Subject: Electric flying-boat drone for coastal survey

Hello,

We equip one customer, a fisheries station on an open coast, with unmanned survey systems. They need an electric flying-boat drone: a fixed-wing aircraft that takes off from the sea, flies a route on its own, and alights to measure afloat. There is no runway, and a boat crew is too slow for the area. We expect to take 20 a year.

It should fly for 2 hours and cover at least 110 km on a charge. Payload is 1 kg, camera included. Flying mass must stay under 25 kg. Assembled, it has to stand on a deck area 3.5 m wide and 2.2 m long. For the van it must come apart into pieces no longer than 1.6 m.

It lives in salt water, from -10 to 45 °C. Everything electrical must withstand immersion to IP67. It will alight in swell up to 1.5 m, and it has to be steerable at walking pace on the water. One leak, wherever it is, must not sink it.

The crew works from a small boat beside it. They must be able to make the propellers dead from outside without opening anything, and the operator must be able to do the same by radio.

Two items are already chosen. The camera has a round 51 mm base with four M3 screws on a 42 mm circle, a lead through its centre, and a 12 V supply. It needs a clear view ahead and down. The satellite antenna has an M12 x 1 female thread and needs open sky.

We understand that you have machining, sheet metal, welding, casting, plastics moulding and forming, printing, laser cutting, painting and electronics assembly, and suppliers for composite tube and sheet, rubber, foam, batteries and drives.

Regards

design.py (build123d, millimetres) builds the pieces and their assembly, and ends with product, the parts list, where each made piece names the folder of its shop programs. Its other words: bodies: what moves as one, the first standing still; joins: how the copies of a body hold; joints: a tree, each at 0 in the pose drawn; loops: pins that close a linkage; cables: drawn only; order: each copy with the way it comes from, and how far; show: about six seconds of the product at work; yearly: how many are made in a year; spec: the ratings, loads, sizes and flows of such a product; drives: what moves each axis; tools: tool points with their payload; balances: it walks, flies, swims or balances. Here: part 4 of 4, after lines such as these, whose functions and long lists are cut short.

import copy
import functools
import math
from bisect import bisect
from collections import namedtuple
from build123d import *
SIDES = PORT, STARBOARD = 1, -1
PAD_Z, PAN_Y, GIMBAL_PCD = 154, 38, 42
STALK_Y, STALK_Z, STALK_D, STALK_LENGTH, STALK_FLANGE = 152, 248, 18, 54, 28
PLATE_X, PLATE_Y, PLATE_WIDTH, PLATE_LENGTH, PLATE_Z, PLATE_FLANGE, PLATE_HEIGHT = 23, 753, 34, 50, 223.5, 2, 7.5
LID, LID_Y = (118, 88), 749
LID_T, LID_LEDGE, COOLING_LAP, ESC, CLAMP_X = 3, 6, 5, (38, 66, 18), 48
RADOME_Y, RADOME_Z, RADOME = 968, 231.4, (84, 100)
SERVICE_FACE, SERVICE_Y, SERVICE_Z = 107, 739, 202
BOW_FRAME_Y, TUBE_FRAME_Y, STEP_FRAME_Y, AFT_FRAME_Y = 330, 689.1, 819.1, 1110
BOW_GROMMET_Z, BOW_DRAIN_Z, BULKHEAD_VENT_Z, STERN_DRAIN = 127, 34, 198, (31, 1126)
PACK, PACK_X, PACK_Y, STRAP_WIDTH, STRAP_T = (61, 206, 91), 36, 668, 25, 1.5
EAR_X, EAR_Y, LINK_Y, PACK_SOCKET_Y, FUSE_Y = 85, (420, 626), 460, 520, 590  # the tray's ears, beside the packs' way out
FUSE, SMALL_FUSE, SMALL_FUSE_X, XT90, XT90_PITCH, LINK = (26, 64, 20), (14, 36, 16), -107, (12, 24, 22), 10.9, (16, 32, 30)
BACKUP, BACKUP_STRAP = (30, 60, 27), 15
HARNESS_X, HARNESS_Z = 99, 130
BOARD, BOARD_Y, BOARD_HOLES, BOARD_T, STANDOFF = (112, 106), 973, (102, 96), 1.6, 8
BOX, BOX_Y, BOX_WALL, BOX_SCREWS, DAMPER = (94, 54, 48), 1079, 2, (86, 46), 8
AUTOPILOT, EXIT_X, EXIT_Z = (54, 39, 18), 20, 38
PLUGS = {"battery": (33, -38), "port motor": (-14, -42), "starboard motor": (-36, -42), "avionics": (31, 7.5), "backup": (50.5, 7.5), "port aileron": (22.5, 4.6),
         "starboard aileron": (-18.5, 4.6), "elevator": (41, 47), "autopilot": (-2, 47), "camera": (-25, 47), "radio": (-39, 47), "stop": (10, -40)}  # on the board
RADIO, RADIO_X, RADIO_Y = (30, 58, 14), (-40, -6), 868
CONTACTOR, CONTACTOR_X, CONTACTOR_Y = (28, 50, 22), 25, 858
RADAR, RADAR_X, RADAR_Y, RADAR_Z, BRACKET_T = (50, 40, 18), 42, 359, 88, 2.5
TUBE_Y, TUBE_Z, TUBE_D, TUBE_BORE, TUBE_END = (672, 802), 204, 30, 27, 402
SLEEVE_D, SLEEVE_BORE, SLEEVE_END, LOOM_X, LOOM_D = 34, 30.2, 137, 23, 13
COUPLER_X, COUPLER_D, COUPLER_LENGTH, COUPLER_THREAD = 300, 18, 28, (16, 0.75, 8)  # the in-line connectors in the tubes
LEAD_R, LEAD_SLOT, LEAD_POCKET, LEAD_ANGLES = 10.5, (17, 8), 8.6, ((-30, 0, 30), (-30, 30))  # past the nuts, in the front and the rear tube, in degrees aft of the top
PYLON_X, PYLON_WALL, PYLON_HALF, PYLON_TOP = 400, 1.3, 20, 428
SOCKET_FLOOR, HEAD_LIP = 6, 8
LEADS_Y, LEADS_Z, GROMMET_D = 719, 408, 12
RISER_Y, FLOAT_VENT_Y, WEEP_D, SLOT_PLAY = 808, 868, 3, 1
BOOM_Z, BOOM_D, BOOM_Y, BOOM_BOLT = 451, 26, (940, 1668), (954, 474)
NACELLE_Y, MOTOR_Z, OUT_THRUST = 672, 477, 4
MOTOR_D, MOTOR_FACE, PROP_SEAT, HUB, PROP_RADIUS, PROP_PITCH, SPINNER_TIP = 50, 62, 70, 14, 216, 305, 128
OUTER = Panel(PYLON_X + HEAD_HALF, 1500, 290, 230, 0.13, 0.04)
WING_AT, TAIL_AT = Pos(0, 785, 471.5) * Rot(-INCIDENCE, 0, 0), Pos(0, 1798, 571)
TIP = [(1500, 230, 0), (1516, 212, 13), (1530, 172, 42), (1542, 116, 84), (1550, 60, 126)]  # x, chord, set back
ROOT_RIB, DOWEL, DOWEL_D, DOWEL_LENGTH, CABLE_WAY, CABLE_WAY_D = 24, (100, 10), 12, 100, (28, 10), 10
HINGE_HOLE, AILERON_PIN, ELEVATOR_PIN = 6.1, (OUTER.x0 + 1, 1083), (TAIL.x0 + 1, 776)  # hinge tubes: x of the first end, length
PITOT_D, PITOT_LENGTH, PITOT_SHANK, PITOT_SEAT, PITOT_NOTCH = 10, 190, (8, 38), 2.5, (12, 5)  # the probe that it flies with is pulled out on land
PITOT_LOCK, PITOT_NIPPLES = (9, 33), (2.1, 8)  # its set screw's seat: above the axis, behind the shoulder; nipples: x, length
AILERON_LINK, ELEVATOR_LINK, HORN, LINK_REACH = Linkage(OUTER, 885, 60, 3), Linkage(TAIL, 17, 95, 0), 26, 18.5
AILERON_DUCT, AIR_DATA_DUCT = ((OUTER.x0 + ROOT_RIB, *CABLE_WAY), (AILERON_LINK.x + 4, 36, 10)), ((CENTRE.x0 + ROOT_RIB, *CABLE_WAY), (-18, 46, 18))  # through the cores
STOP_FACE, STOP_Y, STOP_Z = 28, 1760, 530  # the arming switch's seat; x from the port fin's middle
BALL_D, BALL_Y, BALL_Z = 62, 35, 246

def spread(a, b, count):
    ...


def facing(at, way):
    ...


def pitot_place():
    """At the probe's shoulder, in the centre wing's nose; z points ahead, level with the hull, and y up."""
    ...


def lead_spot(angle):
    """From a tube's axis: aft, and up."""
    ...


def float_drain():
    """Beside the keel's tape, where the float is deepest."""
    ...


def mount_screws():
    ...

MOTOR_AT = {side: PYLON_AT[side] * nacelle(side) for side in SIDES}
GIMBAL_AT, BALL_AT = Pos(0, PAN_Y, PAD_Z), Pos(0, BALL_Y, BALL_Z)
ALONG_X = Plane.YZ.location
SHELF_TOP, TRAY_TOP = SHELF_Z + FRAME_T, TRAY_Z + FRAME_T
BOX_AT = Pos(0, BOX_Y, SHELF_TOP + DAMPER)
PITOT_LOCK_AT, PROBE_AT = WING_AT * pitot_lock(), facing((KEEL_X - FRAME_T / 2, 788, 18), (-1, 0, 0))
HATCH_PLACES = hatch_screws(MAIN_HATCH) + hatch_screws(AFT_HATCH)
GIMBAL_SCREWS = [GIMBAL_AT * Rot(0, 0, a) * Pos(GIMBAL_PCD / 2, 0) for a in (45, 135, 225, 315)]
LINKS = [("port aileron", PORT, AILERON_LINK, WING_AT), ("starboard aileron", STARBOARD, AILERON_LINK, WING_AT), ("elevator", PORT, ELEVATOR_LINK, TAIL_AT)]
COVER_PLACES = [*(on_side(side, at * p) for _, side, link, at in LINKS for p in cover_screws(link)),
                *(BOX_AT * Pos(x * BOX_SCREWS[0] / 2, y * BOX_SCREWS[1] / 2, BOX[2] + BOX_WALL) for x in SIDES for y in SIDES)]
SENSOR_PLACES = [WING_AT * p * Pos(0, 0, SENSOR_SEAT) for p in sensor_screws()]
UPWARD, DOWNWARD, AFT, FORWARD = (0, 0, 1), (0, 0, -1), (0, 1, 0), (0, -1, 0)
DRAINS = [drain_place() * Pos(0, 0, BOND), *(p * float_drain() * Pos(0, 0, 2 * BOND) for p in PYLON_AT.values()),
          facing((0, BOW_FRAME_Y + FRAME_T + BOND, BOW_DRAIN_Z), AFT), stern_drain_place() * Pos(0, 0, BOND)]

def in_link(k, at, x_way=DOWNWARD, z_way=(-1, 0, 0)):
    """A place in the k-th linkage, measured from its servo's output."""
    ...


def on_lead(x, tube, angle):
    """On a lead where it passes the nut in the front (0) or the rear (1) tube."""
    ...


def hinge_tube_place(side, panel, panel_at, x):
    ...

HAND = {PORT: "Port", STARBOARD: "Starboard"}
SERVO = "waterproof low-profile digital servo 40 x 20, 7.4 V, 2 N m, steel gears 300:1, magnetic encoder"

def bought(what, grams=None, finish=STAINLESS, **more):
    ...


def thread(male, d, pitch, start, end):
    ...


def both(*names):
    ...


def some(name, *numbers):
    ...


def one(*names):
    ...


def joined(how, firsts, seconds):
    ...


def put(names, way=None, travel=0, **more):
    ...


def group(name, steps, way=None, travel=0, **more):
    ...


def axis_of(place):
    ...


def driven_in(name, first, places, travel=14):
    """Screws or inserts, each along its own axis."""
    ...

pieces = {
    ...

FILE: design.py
    "Servo": bought(SERVO, 48, "black plastic"), "Servo arm": bought(SERVO, 5, "#b3161b paint"),
    "Link socket": bought("ball link M3, 2 mm bore", 1, "black plastic", threads=[thread(False, 3, 0.5, (LINK_REACH, 0, 0), (LINK_REACH - 10, 0, 0))]),
    "Link ball": bought("ball link M3, 2 mm bore", 1),
    "Board spacer": bought("hexagon spacer M3 x 8, female", 1, "brass", threads=[thread(False, 3, 0.5, (0, 0, 0), (0, 0, STANDOFF))]),
    # All screws are stainless; "thread lock" is a nylon patch on the thread, and the tube caps are fitted with thread-locking compound, which also keeps the two metals apart.
    **{name: bought(size) for name, size in {
        "Hatch screw, thread lock": "ISO7380 M3x10", "Deck screw, thread lock": "ISO7380 M3x8", "Board screw, thread lock": "ISO7380 M3x5",
        "Collar screw, thread lock": "ISO4026 M4x4", "Nacelle screw, thread lock": "ISO7380 M4x10", "Motor screw, thread lock": "ISO4762 M4x16",
        "Spinner screw, thread lock": "ISO4762 M4x20", "Hub washer": "ISO7089 M8", "Wing bolt, thread lock": "ISO7380 M6x16", "Wing washer": "ISO7089 M6",
        "Boom bolt": "ISO7380 M4x30", "Boom nut": "ISO10511 M4", "Sensor screw": "TAPPING 2.2x9.5", "Clamp screw": "TAPPING 2.2x9.5", "Pitot set screw, thread lock": "ISO4026 M3x6",
        "Stabilizer screw, thread lock": "ISO7380 M4x25", "Servo screw": "TAPPING 2.2x9.5", "Cover screw": "TAPPING 2.2x6.5", "Link screw": "ISO4762 M2x12", "Link nut": "ISO10511 M2",
        "Pushrod lock nut": "ISO4032 M3", "Aileron pushrod": f"ROD M3x{AILERON_LINK.rod - 20}", "Elevator pushrod": f"ROD M3x{ELEVATOR_LINK.rod - 20}"}.items()},
    "Insert M3": bought("INSERT M3x4", finish="brass"), "Insert M4": bought("INSERT M4x6", finish="brass"),
}

HULL, FRAMES = one(*both("hull shell")), one("Bow frame", "Tube frame", "Step frame", "Aft frame")
HULL_TAPES = one("Bow keel tape", "Keel tape", "Stern tape", "Bow deck tape", "Fore deck tape", "Middle deck tape", "Aft deck tape")
GIRDERS = some("Keel strip", 1, 2) + some("Stringer", 1, 2)
BOW_GIRDERS, AFT_GIRDERS = (some(f"{end} keel strip", 1, 2) + some(f"{end} stringer", 1, 2) for end in ("Bow", "Aft"))
STERN_GIRDERS = some("Stern keel strip", 1, 2)
CENTRE_SKINS, CENTRE_FRAME = one("Centre upper skin", "Centre lower skin"), some("Centre rib", 1, 2, 3, 4) + one(*both("centre root rib"))
TAIL_SKINS, TAIL_FRAME = one("Stabilizer upper skin", "Stabilizer lower skin"), one("Stabilizer middle rib", *both("stabilizer end")) + some("Stabilizer hinge rib", 1, 2)
WING_UP, WING_AFT = axis_of(WING_AT), tuple(Plane(WING_AT).y_dir)
WING_RIBS = ("Inner wing rib", "Inner hinge rib", "Middle wing rib", "Middle hinge rib", "Outer wing rib", "Tip rib")
PUSHRODS = ["Aileron pushrod-1", "Aileron pushrod-2", "Elevator pushrod-1"]
SURFACES = [one("Port inner aileron", "Port outer aileron"), one("Starboard inner aileron", "Starboard outer aileron"), one("Port elevator", "Starboard elevator")]
SERVO_COVERS = one("Port servo cover", "Starboard servo cover", "Elevator servo cover")

# glue: marine adhesive; but the cooling lid, the switch mount and the hinge tubes' ends are set in peelable sealant, radios, contactor, autopilot, radar and leak probe sit on
# peelable foam tape, the motor controllers on thermal tape, and poured foam bonds by itself
# Each carbon spar is bonded in one rib only and slides in the others, so that the skins are free to grow and shrink.
# press: the knurled inserts are set with heat; tie: the straps close by hook and loop
joins = [
    [*HULL, "glue"], *joined("glue", HULL, FRAMES + one("Bow pad", "Main hatch rim", "Aft hatch rim", "Cooling frame") + some("Hull sleeve", 1, 2) + HULL_TAPES),
    *joined("glue", GIRDERS, FRAMES[:3] + one("Battery tray")), *joined("glue", one("Avionics shelf") + AFT_GIRDERS, FRAMES[2:]),
    *joined("glue", some("Aft stringer", 1, 2), one("Avionics shelf")),
    *joined("glue", FRAMES[:1], [*BOW_GIRDERS, "Membrane vent-4", "Drain plug-4", "Grommet-8"]), *joined("glue", FRAMES[3:], [*STERN_GIRDERS, "Membrane vent-5"]),
    ["Hull sleeve-1", "Tube frame-1", "glue"], ["Hull sleeve-2", "Step frame-1", "glue"], *joined("glue", some("Drain plug", 1, 5), one("Starboard hull shell")),
    *joined("press", one("Main hatch rim"), some("Insert M3", 1, 2, 3, 4)), *joined("press", one("Aft hatch rim"), some("Insert M3", 5, 6, 7, 8)),
    *joined("press", one("Bow pad"), some("Insert M3", 9, 10, 11, 12)), ["Sensor frame-1", "Insert M3-13", "press"],
    *([a + "-1", b + "-1", "glue"] for a, b in (
        ("Main hatch gasket", "Main hatch rim"), ("Aft hatch gasket", "Aft hatch rim"), ("Membrane vent", "Main hatch"), ("Radio antenna panel", "Aft hatch"),
        ("Pack cradle", "Battery tray"), ("Isolating link", "Battery tray"), ("Main fuse", "Battery tray"),
        ("Avionics fuse", "Battery tray"), ("Contactor", "Avionics shelf"), ("Cooling lid", "Cooling frame"), ("Radar bracket", "Bow frame"),
        ("Command radio", "Avionics shelf"), ("Video radio", "Avionics shelf"), ("Height radar", "Radar bracket"), ("Leak probe", "Keel strip"), ("Autopilot", "Avionics box"),
        ("Antenna stalk", "Bow pad"), ("Sensor frame", "Centre upper skin"), ("Sensor frame", "Centre lower skin"), ("Sensor gasket", "Sensor cover"),
        ("Air data and compass unit", "Sensor cover"), ("Centre spar", "Starboard centre root rib"), ("Stabilizer spar", "Stabilizer middle rib"),
        ("Elevator servo frame", "Stabilizer lower skin"), ("Elevator hinge tube", "Port stabilizer end"), ("Switch mount", "Port fin"))),
    *joined("glue", some("Damper", 1, 2, 3, 4), one("Avionics shelf", "Avionics box")), *joined("glue", some("Grommet", 3, 4, 5), one("Avionics box")),
    *([f"Loom potting-{k}", f"{name}-{2 - k % 2}", "glue"] for k in (1, 2, 3, 4) for name in ("Hull sleeve", "Cross tube")),
    *([f"Pack strap-{k}", other, "tie"] for k in (1, 2) for other in ("Battery tray-1", f"Battery pack-{k}")), *joined("tie", one("Backup strap"), one("Battery tray", "Backup pack")),
    *joined("glue", some("Pack socket", 1, 2), one("Battery tray")), *joined("glue", some("Cradle liner", 1, 2), one("Pack cradle")),
    *([f"Connector cushion-{k}", f"Cross tube-{2 - k % 2}", "press"] for k in (1, 2, 3, 4)), *([f"Collar-{k}", f"Cross tube-{(k + 1) // 2}", "glue"] for k in (1, 2, 3, 4)),
    [*CENTRE_SKINS, "glue"], *joined("glue", CENTRE_SKINS, CENTRE_FRAME + some("Centre nose tape", 1, 2) + one("Centre wing core")),
    [*TAIL_SKINS, "glue"], *joined("glue", TAIL_SKINS, TAIL_FRAME + some("Elevator web", 1, 2) + one("Stabilizer nose tape")),
    *([*halves, "glue"] for halves in SURFACES),
]
bodies = {"airframe": HULL, "camera pan": one("Gimbal arm"), "camera roll": one("Gimbal fork"), "camera tilt": one("Camera ball", "Camera window")}
joints, loops, drives = [], [], []


def hinge(name, on, place, limits=None):
    joints.append({"name": name, "type": "hinge", "on": on, "moves": name, "at": list(place.position), "axis": list(axis_of(place)), **({"range": limits} if limits else {})})


def drive(joint, by, rated, peak, speed):
    drives.append({"joint": joint, "by": by, "rated": rated, "peak": peak, "speed": speed, "brake": False})


for n, (side, hand) in enumerate(HAND.items(), 1):
    shells, skins = one(f"{hand} outer float shell", f"{hand} inner float shell"), one(f"{hand} upper skin", f"{hand} lower skin")
    ribs, pair = [f"{hand} root rib-1", *(f"{name}-{n}" for name in WING_RIBS)], (2 * n - 1, 2 * n)
    joins += [
        *joined("glue", one(f"{hand} shoulder"), [f"{hand} hull shell-1", *some("Hull sleeve", 1, 2)]), *joined("glue", (GIRDERS + BOW_GIRDERS + AFT_GIRDERS + STERN_GIRDERS)[n - 1::2], one(f"{hand} hull shell")),
        *joined("glue", [f"Cooling plate-{n}"], ["Cooling lid-1", f"Motor controller-{n}"]),
        [*shells, "glue"], *joined("glue", shells, one(f"{hand} pylon frame", f"{hand} pylon head") + [f"Float tape-{n}"]),
        *joined("glue", [f"Fore float foam-{n}", f"Aft float foam-{n}"], [f"Float tape-{n}"]),
        *([f"Connector cushion-{k}", f"{name} socket-{n}", "glue"] for k, name in zip(pair, ("Phase", "Signal"))),
        *joined("glue", some("Pylon post", *pair), one(f"{hand} pylon frame", f"{hand} pylon head")),
        *joined("glue", some("Socket fairing", *pair), one(f"{hand} pylon frame")), [f"Grommet-{n}", shells[1], "glue"], [f"Drain plug-{n + 1}", shells[side == PORT], "glue"],
        *joined("glue", [f"Grommet-{n + 5}", f"Membrane vent-{n + 1}", f"Wing socket-{n}"], one(f"{hand} pylon head")), [f"Wing plug-{n}", ribs[0], "glue"],
        [*skins, "glue"], *joined("glue", skins, [*ribs, f"Inner aileron web-{n}", f"Outer aileron web-{n}", f"{hand} nose tape-1", f"{hand} wing core-1"]),
        *joined("glue", [f"Outer spar-{n}", f"Aileron hinge tube-{n}"], ribs[:1]), [f"{hand} wing tip-1", f"Tip rib-{n}", "glue"], [f"{hand} servo frame-1", skins[1], "glue"],
        [f"Wing joiner-{n}", "Centre spar-1", "glue"], *joined("glue", [f"Boom-{n}"], [f"Boom root-{n}", f"{hand} fin-1"]),
        *joined("press", one(f"{hand} stabilizer end"), some("Insert M4", *pair))]
    name = f"{hand.lower()} propeller"
    bodies[name] = [f"{hand} propeller-1", *(f"{part}-{n}" for part in ("Motor rotor", "Spinner back plate", "Hub washer", "Spinner nut", "Spinner", "Spinner screw, thread lock"))]
    hinge(name, "airframe", MOTOR_AT[side] * Pos(0, 0, 30))
    drive(name, [f"Motor stator-{n}", f"Motor rotor-{n}"], 1.3, 1.8, 42000)

# There are no rudders: unequal thrust steers.
for k, (name, side, link, _) in enumerate(LINKS):
    throw = 30 if link == ELEVATOR_LINK else 20
    pin = lambda j: [f"{part}-{2 * k + j}" for part in ("Link ball", "Link screw", "Link nut")]
    spot = lambda x, y, z: facing(in_link(k, (x, y, z)).position, Vector(axis_of(in_link(k, (0, 0, 0)))) * -side)
    bodies |= {f"{name} servo": [f"Servo arm-{k + 1}", *pin(1)], name: SURFACES[k] + pin(2),
               f"{name} pushrod": [PUSHRODS[k], *(f"{part}-{2 * k + j}" for part in ("Link socket", "Pushrod lock nut") for j in (1, 2))]}
    hinge(f"{name} servo", "airframe", spot(4, 0, 0), [-throw, throw])
    hinge(f"{name} pushrod", f"{name} servo", spot(-4.25, 0, -HORN), [-throw, throw])
    hinge(name, "airframe", spot(0, link.rod, 0), [-throw, throw])
    loops.append({"between": [f"{name} pushrod", name], "at": list(spot(-4.25, link.rod, -HORN).position), "axis": list(axis_of(spot(0, 0, 0)))})
    drive(f"{name} servo", [f"Servo-{k + 1}", f"Servo arm-{k + 1}"], 0.8, 2, 400)

hinge("camera pan", "airframe", GIMBAL_AT * Pos(0, 0, 20), [-150, 150])
hinge("camera roll", "camera pan", facing((0, PAN_Y + 56, BALL_Z), AFT), [-35, 35])
hinge("camera tilt", "camera roll", BALL_AT * ALONG_X, [-50, 70])  # 50 up, 70 down past the bow
drive("camera pan", one("Gimbal base", "Gimbal arm"), 0.05, 0.12, 120)
drive("camera roll", one("Gimbal arm", "Gimbal fork"), 0.04, 0.09, 120)
drive("camera tilt", one("Gimbal fork", "Camera ball"), 0.04, 0.08, 120)


def linkage_steps(k):
    """The servo goes in on its cover; the pushrod follows from the side."""
    name, _, link, panel_at = LINKS[k]
    beside, pins = axis_of(in_link(k, (0, 0, 0))), (2 * k + 1, 2 * k + 2)
    along = Vector(Plane(in_link(k, (0, 0, 0), AFT)).x_dir)
    down = tuple(Plane(in_link(k, (0, 0, 0))).x_dir)
    return [
        *group(f"{name} servo", [put(SERVO_COVERS[k]), put([f"Servo-{k + 1}", f"Servo arm-{k + 1}"], tuple(-Vector(down)), 45, path=[list(Vector(beside) * 0.3), list(Vector(down) * -45)]),
                                 put(some("Servo screw", *range(4 * k + 1, 4 * k + 5)), beside, 12)], down, 40),
        *driven_in("Cover screw", 4 * k + 1, COVER_PLACES[4 * k:4 * k + 4]),
        *group(f"{name} pushrod", [put(PUSHRODS[k]), *(put(f"Pushrod lock nut-{j}", tuple(along * way), 14) for j, way in zip(pins, (-1, 1))),
                                   *(put([f"Link socket-{j}", f"Link ball-{j}"], tuple(along * way), 14) for j, way in zip(pins, (-1, 1)))], beside, 20),
        put(some("Link screw", *pins), beside, 16), put(some("Link nut", *pins), tuple(-Vector(beside)), 8)]


def pylon_steps(n, side):
    hand, inboard, pair = HAND[side], (-side, 0, 0), (2 * n - 1, 2 * n)
    return group(f"{hand} pylon", [
        put(f"{hand} outer float shell-1"), put(f"Float tape-{n}", inboard, 20),
        *group(f"{hand} pylon frame", [put(f"{hand} pylon frame-1"), put(some("Socket O-ring", *pair), inboard, 15),
                                       put(some("Pylon post", *pair), UPWARD, 40)], inboard, 50),
        put([f"Fore float foam-{n}", f"Aft float foam-{n}"], inboard, 60), put(f"{hand} inner float shell-1", inboard, 60), put(some("Socket fairing", *pair), inboard, 20),
        put(f"Grommet-{n}", inboard, 20), put(f"Drain plug-{n + 1}", axis_of(float_drain()), 12),
        *group(f"{hand} pylon head", [put(f"{hand} pylon head-1"), put([f"Grommet-{n + 5}", f"Membrane vent-{n + 1}"], DOWNWARD, 20), put(f"Wing socket-{n}", (side, 0, 0), 15)],
               UPWARD, 50)], (side, 0, 0), 240)


def outer_wing_steps(n, side):
    hand, out, hinge_way = HAND[side], (side, 0, 0), axis_of(hinge_tube_place(side, OUTER, WING_AT, OUTER.x1))
    return group(f"{hand} wing", [
        put(f"{hand} lower skin-1"), put(f"{hand} nose tape-1", path=[list(Vector(WING_AFT) * 15), list(Vector(WING_UP) * 40)]), put(f"{hand} servo frame-1", WING_UP, 40),
        *group(f"{hand} wing frame", [put(f"Outer spar-{n}"), put(f"{hand} root rib-1", (-side, 0, 0), 30), *(put(f"{name}-{n}", out, 920) for name in WING_RIBS),
                                      put([f"Inner aileron web-{n}", f"Outer aileron web-{n}"], WING_AFT, 100)], WING_UP, 50),
        put(f"{hand} wing core-1", in_place="poured"), put(f"{hand} upper skin-1", WING_UP, 50), put(f"Wing plug-{n}", (-side, 0, 0), 15), put(f"{hand} wing tip-1", out, 20),
        *group(f"{hand} aileron", [put(SURFACES[n - 1][0]), put(SURFACES[n - 1][1], hinge_way, 15)], WING_AFT, 90),
        put(f"Aileron hinge tube-{n}", tuple(-Vector(hinge_way)), AILERON_PIN[1] + 10), *linkage_steps(n - 1)], out, 170)


def tail_boom_steps(n, side):
    steps = [put(f"Boom-{n}"), put(f"Boom root-{n}", FORWARD, 290), put(f"{HAND[side]} fin-1", AFT, 70)]
    if side == PORT:
        steps += group("stop switch", [put("Switch mount-1"), put("Arming switch-1", (1, 0, 0), 40), put("Panel nut-2", (-1, 0, 0), 30)], (1, 0, 0), 40)
    return [*group(f"{HAND[side]} boom", steps, AFT, 100), put(f"Boom bolt-{n}", (side, 0, 0), 36), put(f"Boom nut-{n}", (-side, 0, 0), 14)]


def motor_steps(n, side):
    ahead = axis_of(MOTOR_AT[side])
    steps = [put(f"Motor mount-{n}"), put([f"Motor stator-{n}", f"Motor rotor-{n}"], ahead, 20), put(some("Motor screw, thread lock", *range(4 * n - 3, 4 * n + 1)), tuple(-Vector(ahead)), 32)]
    return [*group(f"{HAND[side]} motor", steps, ahead, 30), *driven_in("Nacelle screw, thread lock", 2 * n - 1, [MOTOR_AT[side] * p for p in mount_screws()])]


def propeller_steps(n, side):
    return [put(name, axis_of(MOTOR_AT[side]), 60) for name in (f"Spinner back plate-{n}", f"{HAND[side]} propeller-1", f"Hub washer-{n}", f"Spinner nut-{n}", f"Spinner-{n}", f"Spinner screw, thread lock-{n}")]


def coupler_steps(n, side):
    """Each connector is coupled by hand outside the tube, on its coiled leads, and pushed in; the nut then goes across behind it."""
    return [step for k, name, way in ((2 * n - 1, "Phase", FORWARD), (2 * n, "Signal", AFT)) for step in (
        *group(f"connector {k}", [put(f"{name} socket-{n}"), put(f"Connector cushion-{k}", (-side, 0, 0), 30), put(f"{name} plug-{n}", (side, 0, 0), 12)], (side, 0, 0), 135),
        put(f"Tube nut-{k}", way, 32))]


def each_side(steps):
    return [step for n, side in enumerate(SIDES, 1) for step in steps(n, side)]


TO_PORT, TO_STARBOARD = (1, 0, 0), (-1, 0, 0)
order = [
    put("Starboard hull shell-1"), put(HULL_TAPES, TO_PORT, 20), *(put(f"Drain plug-{k}", axis_of(DRAINS[k - 1]), 12) for k in (1, 5)),
    *group("hull frames", [
        put("Tube frame-1"), put(GIRDERS, path=[[0, 0, 62], [0, -500, 0]]), put("Leak probe-1", TO_STARBOARD, 10),
        put("Battery tray-1", path=[[0, 0, 22], [0, -500, 0]]), *group("cradle", [put("Pack cradle-1"), put(some("Cradle liner", 1, 2), DOWNWARD, 100)], AFT, 60),
        *group("bow frame", [put("Bow frame-1"), put(["Radar bracket-1", "Membrane vent-4", "Grommet-8"], AFT, 15), put(BOW_GIRDERS, FORWARD, 20)], FORWARD, 20),
        put("Step frame-1", AFT, 20),
        put("Avionics shelf-1", AFT, 20), *group("aft frame", [put("Aft frame-1"), put("Membrane vent-5", FORWARD, 10), put(STERN_GIRDERS, AFT, 20)], AFT, 20),
        put(some("Board spacer", 1, 2, 3, 4), UPWARD, 20), put(some("Board screw, thread lock", 2, 4, 6, 8), DOWNWARD, 14),
        put(AFT_GIRDERS, DOWNWARD, 90)], TO_PORT, 150), put("Drain plug-4", path=[[0, 16, 0], [0, 0, 80], [160, 0, 0]]),
    *group("bow", [put("Bow pad-1"), *driven_in("Insert M3", 9, GIMBAL_SCREWS)], TO_PORT, 90),
    *group("main rim", [put("Main hatch rim-1"), *driven_in("Insert M3", 1, HATCH_PLACES[:4])], TO_PORT, 120),
    *group("aft rim", [put("Aft hatch rim-1"), *driven_in("Insert M3", 5, HATCH_PLACES[4:])], TO_PORT, 110),
    put("Cooling frame-1", TO_PORT, 100), put("Port hull shell-1", TO_PORT, 150), put(some("Hull sleeve", 1, 2), TO_PORT, 290), put("Port shoulder-1", TO_PORT, 70), put("Starboard shoulder-1", TO_STARBOARD, 70),
    put("Service socket-1", TO_PORT, 40), put("Panel nut-1", path=[[-62, 0, 0], [0, 0, 50]]),
    put("Antenna stalk-1", UPWARD, 30), put("Antenna O-ring-1", UPWARD, 20), put("Satellite antenna-1", UPWARD, 20),
    put(one("Command radio", "Video radio", "Contactor"), path=[[0, 0, 15], [0, 120, 0], [0, 0, 130]]), put("Height radar-1", path=[[0, 0, 45], [0, 114, 0], [0, 0, 150]]),
    *(put(names, path=[[0, 0, 5], [shift, 0, 0], [0, 0, 210]]) for shift, names in ((62, one("Avionics fuse")), (-40, one("Pack socket")), (40, [*one("Isolating link", "Main fuse"), "Pack socket-2"]))),
    *group("avionics", [put("Avionics box-1"), put(some("Damper", 1, 2, 3, 4), DOWNWARD, 10), put(some("Grommet", 3, 4, 5), FORWARD, 15), put("Autopilot-1", UPWARD, 40),
                        put("Avionics lid-1", UPWARD, 10),
                        put(some("Cover screw", 13, 14, 15, 16), UPWARD, 12)], path=[[0, 0, 15], [0, -55, 0], [0, 0, 130]]),
    put("Power board-1", path=[[0, 0, 10], [0, 14, 0], [0, 0, 120]]), put(some("Board screw, thread lock", 1, 3, 5, 7), UPWARD, 130),
    put(some("Cross tube", 1, 2), TO_PORT, 570), put(some("Loom potting", 1, 2, 3, 4), in_place="poured"),
    *group("motor controllers", [put("Cooling lid-1"), put(some("Cooling plate", 1, 2), DOWNWARD, 30), put(some("Motor controller", 1, 2), DOWNWARD, 20),
                                 put("Controller clamp-1", DOWNWARD, 10), put(some("Clamp screw", 1, 2), DOWNWARD, 14)], UPWARD, 40),
    put(some("Sleeve seal", 1, 2), TO_PORT, 290), put(some("Sleeve seal", 3, 4), TO_STARBOARD, 290),
    put(some("Collar", 1, 3), TO_PORT, 290), put(some("Collar", 2, 4), TO_STARBOARD, 290), put(some("Collar screw, thread lock", 1, 2, 3, 4), UPWARD, 10),
    *each_side(coupler_steps), *pylon_steps(2, STARBOARD), put(some("Cap O-ring", 3, 4), TO_STARBOARD, 8), put(some("Tube cap", 3, 4), TO_STARBOARD, 45),
    *group("centre wing", [
        put("Centre lower skin-1"), put(some("Centre nose tape", 1, 2), path=[list(Vector(WING_AFT) * 15), list(Vector(WING_UP) * 40)]),
        *group("centre frame", [put("Centre spar-1"), put(some("Centre rib", 3, 4), TO_PORT, 310), put(some("Centre rib", 1, 2), TO_STARBOARD, 310),
                                put("Port centre root rib-1", TO_PORT, 30), put("Starboard centre root rib-1", TO_STARBOARD, 30)], WING_UP, 50),
        put("Centre wing core-1", in_place="poured"),
        *group("centre top", [put("Centre upper skin-1"), *group("sensor frame", [put("Sensor frame-1"), *driven_in("Insert M3", 13, [PITOT_LOCK_AT])], tuple(-Vector(WING_UP)), 40)], WING_UP, 50),
        put("Pitot probe-1", FORWARD, 60), *driven_in("Pitot set screw, thread lock", 1, [PITOT_LOCK_AT]),
        *group("air data", [put("Sensor cover-1"), put(one("Sensor gasket", "Air data and compass unit"), tuple(-Vector(WING_UP)), 20)], WING_UP, 30),
        *driven_in("Sensor screw", 1, SENSOR_PLACES), put(one("Wing joiner", "Wing dowel"), TO_PORT, 160), put(["Wing joiner-2", "Wing dowel-2"], TO_STARBOARD, 160),
        *(put(some(name, 1, 2), tuple(-Vector(WING_UP)), 20) for name in ("Wing washer", "Wing bolt, thread lock"))], TO_PORT, 210),
    *pylon_steps(1, PORT), put(some("Cap O-ring", 1, 2), TO_PORT, 8), put(some("Tube cap", 1, 2), TO_PORT, 45),
    *each_side(tail_boom_steps),
    *group("stabilizer", [
        put("Stabilizer lower skin-1"), put("Stabilizer nose tape-1", path=[[0, 15, 0], [0, 0, 30]]), put("Elevator servo frame-1", UPWARD, 30),
        *group("stabilizer frame", [
            put("Stabilizer spar-1"), put(["Stabilizer middle rib-1", "Stabilizer hinge rib-1"], TO_PORT, 400), put("Stabilizer hinge rib-2", TO_STARBOARD, 60),
            put("Port stabilizer end-1", TO_PORT, 20), put("Starboard stabilizer end-1", TO_STARBOARD, 20), put(some("Insert M4", 1, 2), TO_PORT, 10),
            put(some("Insert M4", 3, 4), TO_STARBOARD, 10), put(some("Elevator web", 1, 2), AFT, 100)], UPWARD, 40),
        put("Stabilizer upper skin-1", UPWARD, 40), *group("elevator", [put(SURFACES[2][0]), put(SURFACES[2][1], TO_STARBOARD, 15)], AFT, 90),
        put("Elevator hinge tube-1", TO_PORT, ELEVATOR_PIN[1] + 10), *linkage_steps(2)], UPWARD, 60),
    put(some("Stabilizer screw, thread lock", 1, 2), TO_PORT, 30), put(some("Stabilizer screw, thread lock", 3, 4), TO_STARBOARD, 30),
    *each_side(motor_steps),
    put("Gimbal O-ring-1", UPWARD, 110), put(one("Gimbal base", "Gimbal arm", "Gimbal fork", "Camera ball", "Camera window"), UPWARD, 110),
    *(put(name, path=[[0, 0, 45], [0, -90, 0]]) for name in some("Deck screw, thread lock", 1, 2, 3, 4)),
    *each_side(outer_wing_steps), *(put(some(name, 3, 4), tuple(-Vector(WING_UP)), 20) for name in ("Wing washer", "Wing bolt, thread lock")),
    put("Backup pack-1", path=[[0, 0, 5], [-40, 0, 0], [0, 0, 210]]), put(some("Battery pack", 1, 2), path=[[0, 525 - PACK_Y, 0], [0, 0, 215]]),
    put([*some("Pack strap", 1, 2), "Backup strap-1"], in_place="threaded"),  # they lie open in the tray's slots from the start, and are closed here
    *each_side(propeller_steps),
    put(one("Main hatch gasket", "Aft hatch gasket"), UPWARD, 60),
    *group("main hatch", [put("Main hatch-1"), put("Membrane vent-1", DOWNWARD, 10)], UPWARD, 60),
    *group("aft hatch", [put("Aft hatch-1"), put("Radio antenna panel-1", UPWARD, 10)], UPWARD, 60), *driven_in("Hatch screw, thread lock", 1, HATCH_PLACES),
]


def cable(d, colour, *corners):
    """Straight between its corners, and round each of them."""
    corners = [Vector(c) for c in corners]
    through, last = [], len(corners) - 2
    for k, (a, b) in enumerate(zip(corners, corners[1:])):
        way, length = (b - a).normalized(), (b - a).length
        ease = min(4 * d, length / 2 if 0 < k < last else length)
        spots = [0 if k == 0 else ease, length if k == last else length - ease]
        through += [["airframe", list(a + way * s), list(way)] for s in (spots if spots[1] - spots[0] > 2 else [spots[k == last]])]
    return {"d": d, "finish": f"{colour} rubber", "through": through}


def plug(name, pin=0, rise=0):
    return PLUGS[name][0] + pin, BOARD_Y + PLUGS[name][1], SHELF_TOP + STANDOFF + BOARD_T + rise


def from_plug(name, rise, pin=0):
    return plug(name, pin), plug(name, pin, rise)


def from_autopilot(x, dx=0, dz=0):
    """From a plug on its top, out through one of the box's three exits."""
    floor, y = BOX_AT.position.Z, BOX_Y + 6 + 2 * dz
    return (x + dx, y, floor + BOX_WALL + AUTOPILOT[2]), (x + dx, y, floor + EXIT_Z + dz), (x + dx, BOX_Y - 48, floor + EXIT_Z + dz)


def in_wing(x, y, z):
    return (WING_AT * Pos(x, y, z)).position


def along_tube(side, tube, dy, dz):
    """From the potting to the connector's socket, in a coil that lets it come out of the tube's end."""
    core, start, steps = math.hypot(dy, dz), math.atan2(dz, dy), 44
    def turn(k, x):
        r, angle = core + (COIL_R - core) * min(1, k / 6, (steps - k) / 6), start + k * math.pi / 4
        return side * x, TUBE_Y[tube] + r * math.cos(angle), TUBE_Z + r * math.sin(angle)
    tail = COUPLER_X - COUPLER_LENGTH
    return [turn(0, LOOM_X + dy), *(turn(k, x) for k, x in enumerate(spread(LOOM_X + 20, tail - 9, steps + 1))), (side * tail, *turn(steps, 0)[1:])]


def past_nut(side, tube, angle):
    """From the connector's plug over the nut, and through the socket's floor."""
    aft, up = lead_spot(angle)
    tail = COUPLER_X + COUPLER_LENGTH
    return [*((side * x, TUBE_Y[tube] + 0.8 * aft, TUBE_Z + up - 0.8 * LEAD_R) for x in (tail, tail + 10)), *(on_lead(side * x, tube, angle) for x in (tail + 40, LEAD_TURN))]


def to_pylon(side, k):
    """Through the rear tube to its connector, as the first (0) or the second (1) of two leads."""
    shift = 4 * k - 2
    return [(side * (LOOM_X + shift), 880, TUBE_Z + shift), *along_tube(side, 1, shift, shift)]


def up_the_pylon(side, k):
    """From that connector to the pylon's head."""
    *run, (x, y, z) = past_nut(side, 1, LEAD_ANGLES[1][k])
    return [*run, (x, y, z), (x, y, 300), *((side * PYLON_X, RISER_Y + 4 * k - 2, z) for z in (400, PYLON_TOP + 18))]


def phase_leads(side, k):
    """From the controller through a slack loop to the connector, and from there to the motor."""
    dx, dy, dz = [(-2, -2, 2), (2, -2, -2), (-2, 2, -2)][k]
    bundle = lambda *points: [(side * (x + dx), y + dy, z + dz) for x, y, z in points]
    *run, (x, y, z) = past_nut(side, 0, LEAD_ANGLES[0][k])
    slack = bundle((LOOM_X, 739, PLATE_Z - ESC[2] - dz), (LOOM_X, 739, 174), (LOOM_X, 709, 174), (LOOM_X, 709, TUBE_Z))
    inside = bundle((PYLON_X + 5, 714, 280), (PYLON_X + 11, LEADS_Y, 370), (PYLON_X + 11, LEADS_Y, LEADS_Z), (PYLON_X - 38, LEADS_Y, LEADS_Z))
    loop = [(side * (PYLON_X - 28), 684, 426 - 7 * k), (side * (PYLON_X - 3 + 5 * k), 667 - 4 * k, 433 - 5 * k), (side * (PYLON_X - 3 + 5 * k), 662, MOTOR_Z - MOTOR_D / 2 + 1)]
    return [cable(4, "black", *slack, *bundle((LOOM_X, TUBE_Y[0], TUBE_Z)), *along_tube(side, 0, dy, dz)[1:]), cable(4, "black", *run, (x, y, z), (x, y, 236), *inside, *loop)]


def to_inlet(pin):
    """Down into the board's upright XT90, under the aft hatch."""
    return from_plug("battery", INLET_RISE, pin * XT90_PITCH / 2)[::-1]


# Supply: two 6S packs in series through the isolating link give 44.4 V (50.4 V full): 12 A in cruise, 66 A at take-off.
#   Motors: the 80 A fuse, the contactor and the board's shunts feed two 60 A controllers. These govern to 7000 rpm and 61 N of thrust and limit to 32 A each,
#     so full packs give no more; that is 1.4 kW a motor, for the ten seconds of a take-off. Three 2.5 mm2 leads from each run through the front tube to its motor.
#   Avionics: a 5 A fuse, tapped ahead of the 80 A one, feeds the board's five converters through a diode, and returns by the main lead.
#     The 14.8 V backup pack takes over through a second diode: it holds servos, autopilot and radios for a quarter of an hour's glide.
#     Its plus lead runs through the link's auxiliary pins. The board tops it up to 16.2 V from the main packs, and the autopilot reads its voltage before it arms.
#   7.4 V 5 A, three times: each servo (2.7 A at stall) has a converter of its own, so a short stops that one only. Their pulses come from the autopilot by way of the board.
#   12 V 3 A: the gimbal, which has its own drivers and encoders, and the video radio; the blue lead takes the video from one to the other.
#   5 V 3 A: the autopilot, and through it the command radio, satellite antenna, radar, air data unit and leak probe.
# Stop: the contactor is closed only while both the arming switch and the command radio's stop output are; neither passes through the autopilot.
#   The switch's two wires run by way of the board in the elevator's five-core lead, and branch off it in the port fin.
#   Open, it leaves both controllers dead and the servos powered, and the hatches are worked so. Pulling the link, under the main hatch, isolates all three packs.
# Each pylon is joined by two sealed connectors that lie in the tubes, clear of the load path. The leads also have sealed in-line plugs, with slack,
# at the backup pack, at each controller, motor and servo, in the port boom's mouth and in the port fin's top; they are drawn as plain leads
# The gimbal's and the antenna's leads are laid in the bow before the hull is closed, and potted in its bulkhead's grommet.
# The last line is the pitot probe's two hoses, for total and static pressure.
PACK_FRONT, EAR_Z, LEAD_TURN, ESC_UNDER = PACK_Y - PACK[1] / 2, TRAY_TOP + 9, TUBE_END + SOCKET_FLOOR + 6, PLATE_Z - ESC[2]
COIL_R, INLET_RISE, LINK_FRONT, BOW_ENTRY = 11, 58, LINK_Y - LINK[1] / 2, BOW_FRAME_Y + 26
CONTACTOR_TOP, INLET = SHELF_TOP + CONTACTOR[2], to_inlet(-1)[0]

cables = [
    *(cable(5, colour, (side * (PACK_X + 20 * k), PACK_FRONT, 130), (side * (PACK_X + 20 * k), y, 130), (side * EAR_X, y, 126), (side * EAR_X, y, TRAY_TOP + XT90[2]))
      for side in SIDES for k, y, colour in ((1, PACK_SOCKET_Y + XT90_PITCH / 2, "red"), (-1, PACK_SOCKET_Y - XT90_PITCH / 2, "black"))),
    cable(5, "red", (EAR_X + XT90[0] / 2, PACK_SOCKET_Y, EAR_Z), (110, PACK_SOCKET_Y, EAR_Z), (110, 392, EAR_Z), (-EAR_X, 392, EAR_Z), (-EAR_X, LINK_FRONT, EAR_Z)),
    cable(5, "red", (-EAR_X, LINK_FRONT + LINK[1], EAR_Z), (-EAR_X, PACK_SOCKET_Y - XT90[1] / 2, EAR_Z)),
    cable(5, "red", (-EAR_X, PACK_SOCKET_Y + XT90[1] / 2, EAR_Z), (-EAR_X, FUSE_Y - FUSE[1] / 2, EAR_Z)),
    cable(5, "red", (-EAR_X, FUSE_Y + FUSE[1] / 2, EAR_Z), (-EAR_X, 642, EAR_Z), (-77, 674, 134), (-77, 792, 134), (CONTACTOR_X, 792, 129), (CONTACTOR_X, CONTACTOR_Y - CONTACTOR[1] / 2, 129)),
    cable(5, "red", *((INLET[0], CONTACTOR_Y + 20, z) for z in (CONTACTOR_TOP, INLET[2])), *to_inlet(-1)),
    cable(5, "black", (EAR_X, PACK_SOCKET_Y + XT90[1] / 2, EAR_Z), (EAR_X, 570, EAR_Z), (77, 660, 134), (77, 838, 134), (62, 890, INLET[2]), *to_inlet(1)),
    cable(2.5, "red", (-EAR_X - XT90[0] / 2, PACK_SOCKET_Y, EAR_Z), (SMALL_FUSE_X, PACK_SOCKET_Y, EAR_Z), (SMALL_FUSE_X, FUSE_Y - SMALL_FUSE[1] / 2, EAR_Z)),
    cable(2.5, "red", (SMALL_FUSE_X, FUSE_Y + SMALL_FUSE[1] / 2, EAR_Z), (SMALL_FUSE_X, 630, EAR_Z), (-78, 670, 148), (-78, 840, 148), (0, 915, 172), *from_plug("avionics", 45)[::-1]),
    cable(2.5, "red", (97, LINK_Y - BACKUP[1] / 2, 80), (97, 398, 80), (-EAR_X - 3, 398, 80), (-EAR_X - 3, LINK_FRONT, 80)),
    *(cable(2.5, colour, *start, (97, 500, 148 - k), (79, 670, 150 - k), (79, 860, 150 - k), *((x, y + k, z) for x, y, z in from_plug("backup", 40 - k)[::-1])) for k, colour, start in (
        (-2.5, "red", [(3 - EAR_X, LINK_FRONT, 86), (3 - EAR_X, 404, 86), (106, 404, 86), (106, 440, 105)]), (2.5, "black", [(97, LINK_Y + 20, TRAY_TOP + BACKUP[2]), (97, LINK_Y + 20, 110)]))),
    *(cable(4, colour, *from_plug(f"{HAND[side].lower()} motor", 42, pin), (side * PLATE_X + pin, 850, 166), (side * PLATE_X + pin, LID_Y + 26, 166), (side * PLATE_X + pin, LID_Y + 26, ESC_UNDER))
      for side in SIDES for pin, colour in ((3.6 * side, "red"), (-3.6 * side, "black"))),
    *(lead for side in SIDES for k in range(3) for lead in phase_leads(side, k)),
    *(cable(3, "orange", *from_plug(f"{HAND[side].lower()} aileron", 50), *to_pylon(side, 0)) for side in SIDES),
    *(cable(3, "orange", *up_the_pylon(side, 0), in_wing(side * PYLON_X, *CABLE_WAY), *(in_wing(side * x, y, z) for x, y, z in AILERON_DUCT)) for side in SIDES),
    cable(4, "orange", *from_plug("elevator", 56), *to_pylon(PORT, 1)),
    cable(4, "orange", *up_the_pylon(PORT, 1), (PYLON_X + 13.5, 826, BOOM_Z + 6), (PYLON_X + 13.5, 860, BOOM_Z), (PYLON_X, 915, BOOM_Z), (PYLON_X, 1775, BOOM_Z),
          (PYLON_X, 1812, 500), (PYLON_X, 1812, 571), (ELEVATOR_LINK.x + 30, 1812, 571)),
    cable(4, "grey", *from_autopilot(-EXIT_X, 2, -2), (-20, 985, 178), *to_pylon(STARBOARD, 1)),
    cable(4, "grey", *up_the_pylon(STARBOARD, 1), in_wing(-PYLON_X, *CABLE_WAY), *(in_wing(*end) for end in AIR_DATA_DUCT)),
    cable(5, "grey", *from_plug("autopilot", DAMPER + EXIT_Z - STANDOFF - BOARD_T), *from_autopilot(0)[1::-1]),
    cable(4, "black", *from_plug("camera", 50), (85, 960, 160), (HARNESS_X, 880, HARNESS_Z + 3), (HARNESS_X, 400, HARNESS_Z + 3), (2, BOW_ENTRY, BOW_GROMMET_Z - 2),
          (2, PAN_Y, BOW_GROMMET_Z - 2), (2, PAN_Y, PAD_Z)),
    cable(3, "grey", *from_autopilot(EXIT_X, 2, -2), (80, 990, 142), (HARNESS_X, 880, HARNESS_Z - 3), (HARNESS_X, 420, HARNESS_Z - 3), (RADAR_X, RADAR_Y, RADAR_Z + RADAR[2] + 14),
          (RADAR_X, RADAR_Y, RADAR_Z + RADAR[2])),
    cable(3, "black", *from_autopilot(-EXIT_X, -2, -2), (-80, 990, 142), (-HARNESS_X, 880, HARNESS_Z), (-HARNESS_X, 410, HARNESS_Z), (0, BOW_ENTRY + 6, BOW_GROMMET_Z + 3),
          (0, STALK_Y, BOW_GROMMET_Z + 3), (0, STALK_Y, STALK_Z + STALK_LENGTH + 16)),
    *(cable(1.6, colour, *from_plug("radio", 34, pin), (RADIO_X[1] + pin, 915, 156), (RADIO_X[1] + pin, RADIO_Y + 20, 156), (RADIO_X[1] + pin, RADIO_Y + 20, SHELF_TOP + 18))
      for pin, colour in ((-1.25, "red"), (1.25, "black"))),
    cable(3, "blue", (RADIO_X[1], RADIO_Y - 20, SHELF_TOP + 18), (RADIO_X[1], RADIO_Y - 20, 152), (-HARNESS_X, RADIO_Y - 20, HARNESS_Z + 4), (-HARNESS_X, 400, HARNESS_Z + 4),
          (-2.2, BOW_ENTRY, BOW_GROMMET_Z - 2), (-2.2, PAN_Y, BOW_GROMMET_Z - 2), (-2.2, PAN_Y, PAD_Z)),
    cable(2.5, "grey", *from_autopilot(-EXIT_X, -2, 2), (-28, 960, 150), (RADIO_X[0], RADIO_Y + 20, 150), (RADIO_X[0], RADIO_Y + 20, SHELF_TOP + RADIO[2])),
    *(cable(2, "black", (x, RADIO_Y - 10, SHELF_TOP + height), (x, RADIO_Y - 10, 185), (dx, RADOME_Y, 197), (dx, RADOME_Y, RADOME_Z + 0.6))
      for x, height, dx in zip(RADIO_X, (RADIO[2], 18), (-1.3, 1.3))),
    *(cable(2, "white", *from_autopilot(side * EXIT_X, 2, 2), (side * 48, 960, 172), (side * 36, LID_Y + 12, 170), (side * 36, LID_Y + 12, ESC_UNDER)) for side in SIDES),
    cable(2.5, "yellow", *from_plug("stop", 26), (CONTACTOR_X - 8, CONTACTOR_Y + 22, 148), (CONTACTOR_X - 8, CONTACTOR_Y + 22, CONTACTOR_TOP)),
    cable(2, "yellow", (PYLON_X + STOP_FACE - 24, STOP_Y, STOP_Z), (PYLON_X - 5, STOP_Y, STOP_Z), (PYLON_X, 1795, STOP_Z), (PYLON_X, 1810, STOP_Z)),
    cable(2.5, "yellow", (RADIO_X[0], RADIO_Y + 4, SHELF_TOP + RADIO[2]), (RADIO_X[0], RADIO_Y + 4, 150), (CONTACTOR_X - 8, RADIO_Y + 4, 150), (CONTACTOR_X - 8, RADIO_Y + 4, CONTACTOR_TOP)),
    cable(2, "white", *from_autopilot(EXIT_X, -2, 2), (62, 950, 168), (62, SERVICE_Y, 168), (62, SERVICE_Y, SERVICE_Z), (SERVICE_FACE - 22, SERVICE_Y, SERVICE_Z)),
    cable(2, "white", *from_autopilot(EXIT_X, -2, -2), (70, 950, 146), (70, 814, 146), (10, 814, 90), (2, 814, 30), *((PROBE_AT * Pos(0, 0, z)).position for z in (17, 6))),
    *(cable(4, "white", *((WING_AT * pitot_place() * Pos(side * PITOT_NIPPLES[0], 0, -PITOT_SHANK[1] - PITOT_NIPPLES[1] - run)).position for run in (0, 12)),
            *(in_wing(side * 5, y, z) for y, z in ((-12, 24.5), (10, 24.5), (20, 22)))) for side in SIDES),
]

product = {
    "name": "Fixed-wing seaplane drone (flying boat UAV)",
    "yearly": 20,
    "pieces": pieces, "bodies": bodies, "joins": joins, "joints": joints, "loops": loops, "drives": drives, "cables": cables, "order": order,
    "balances": True,  # it flies, kept level by its autopilot; at rest no drive holds it up: it floats on hull and floats, or lies on its keel and one float
    "tools": [{"on": "Battery tray-1", "at": [0, 790, TRAY_TOP], "payload_kg": 0.65}],  # what the camera leaves of the 1 kg payload
    "show": [
        {"move": {"port aileron servo": 20, "starboard aileron servo": -20, "elevator servo": 30, "camera pan": 75, "camera tilt": -30}, "seconds": 1.2},
        {"move": {"port aileron servo": -20, "starboard aileron servo": 20, "elevator servo": -30, "camera pan": -80, "camera roll": 20, "port propeller": 720, "starboard propeller": -720}, "seconds": 1.8},
        {"move": {"port aileron servo": 0, "starboard aileron servo": 0, "elevator servo": -12, "camera pan": 0, "camera roll": 0, "camera tilt": 45, "port propeller": 3600,
                  "starboard propeller": -3600}, "seconds": 3, "steady": True}],
    # watts is the draw in cruise; ip holds for hull, floats, motors, servos and gimbal, while the wings are cored, and their bays and the tail drain
    "spec": {"size": [2 * TIP[-1][0], 1980, None], "grams": 18300, "volts": 44.4, "watts": 500, "run_hours": 2, "ip": 67, "use": "outdoor, salt water", "celsius": [-10, 45], "rpm": 7000},
}
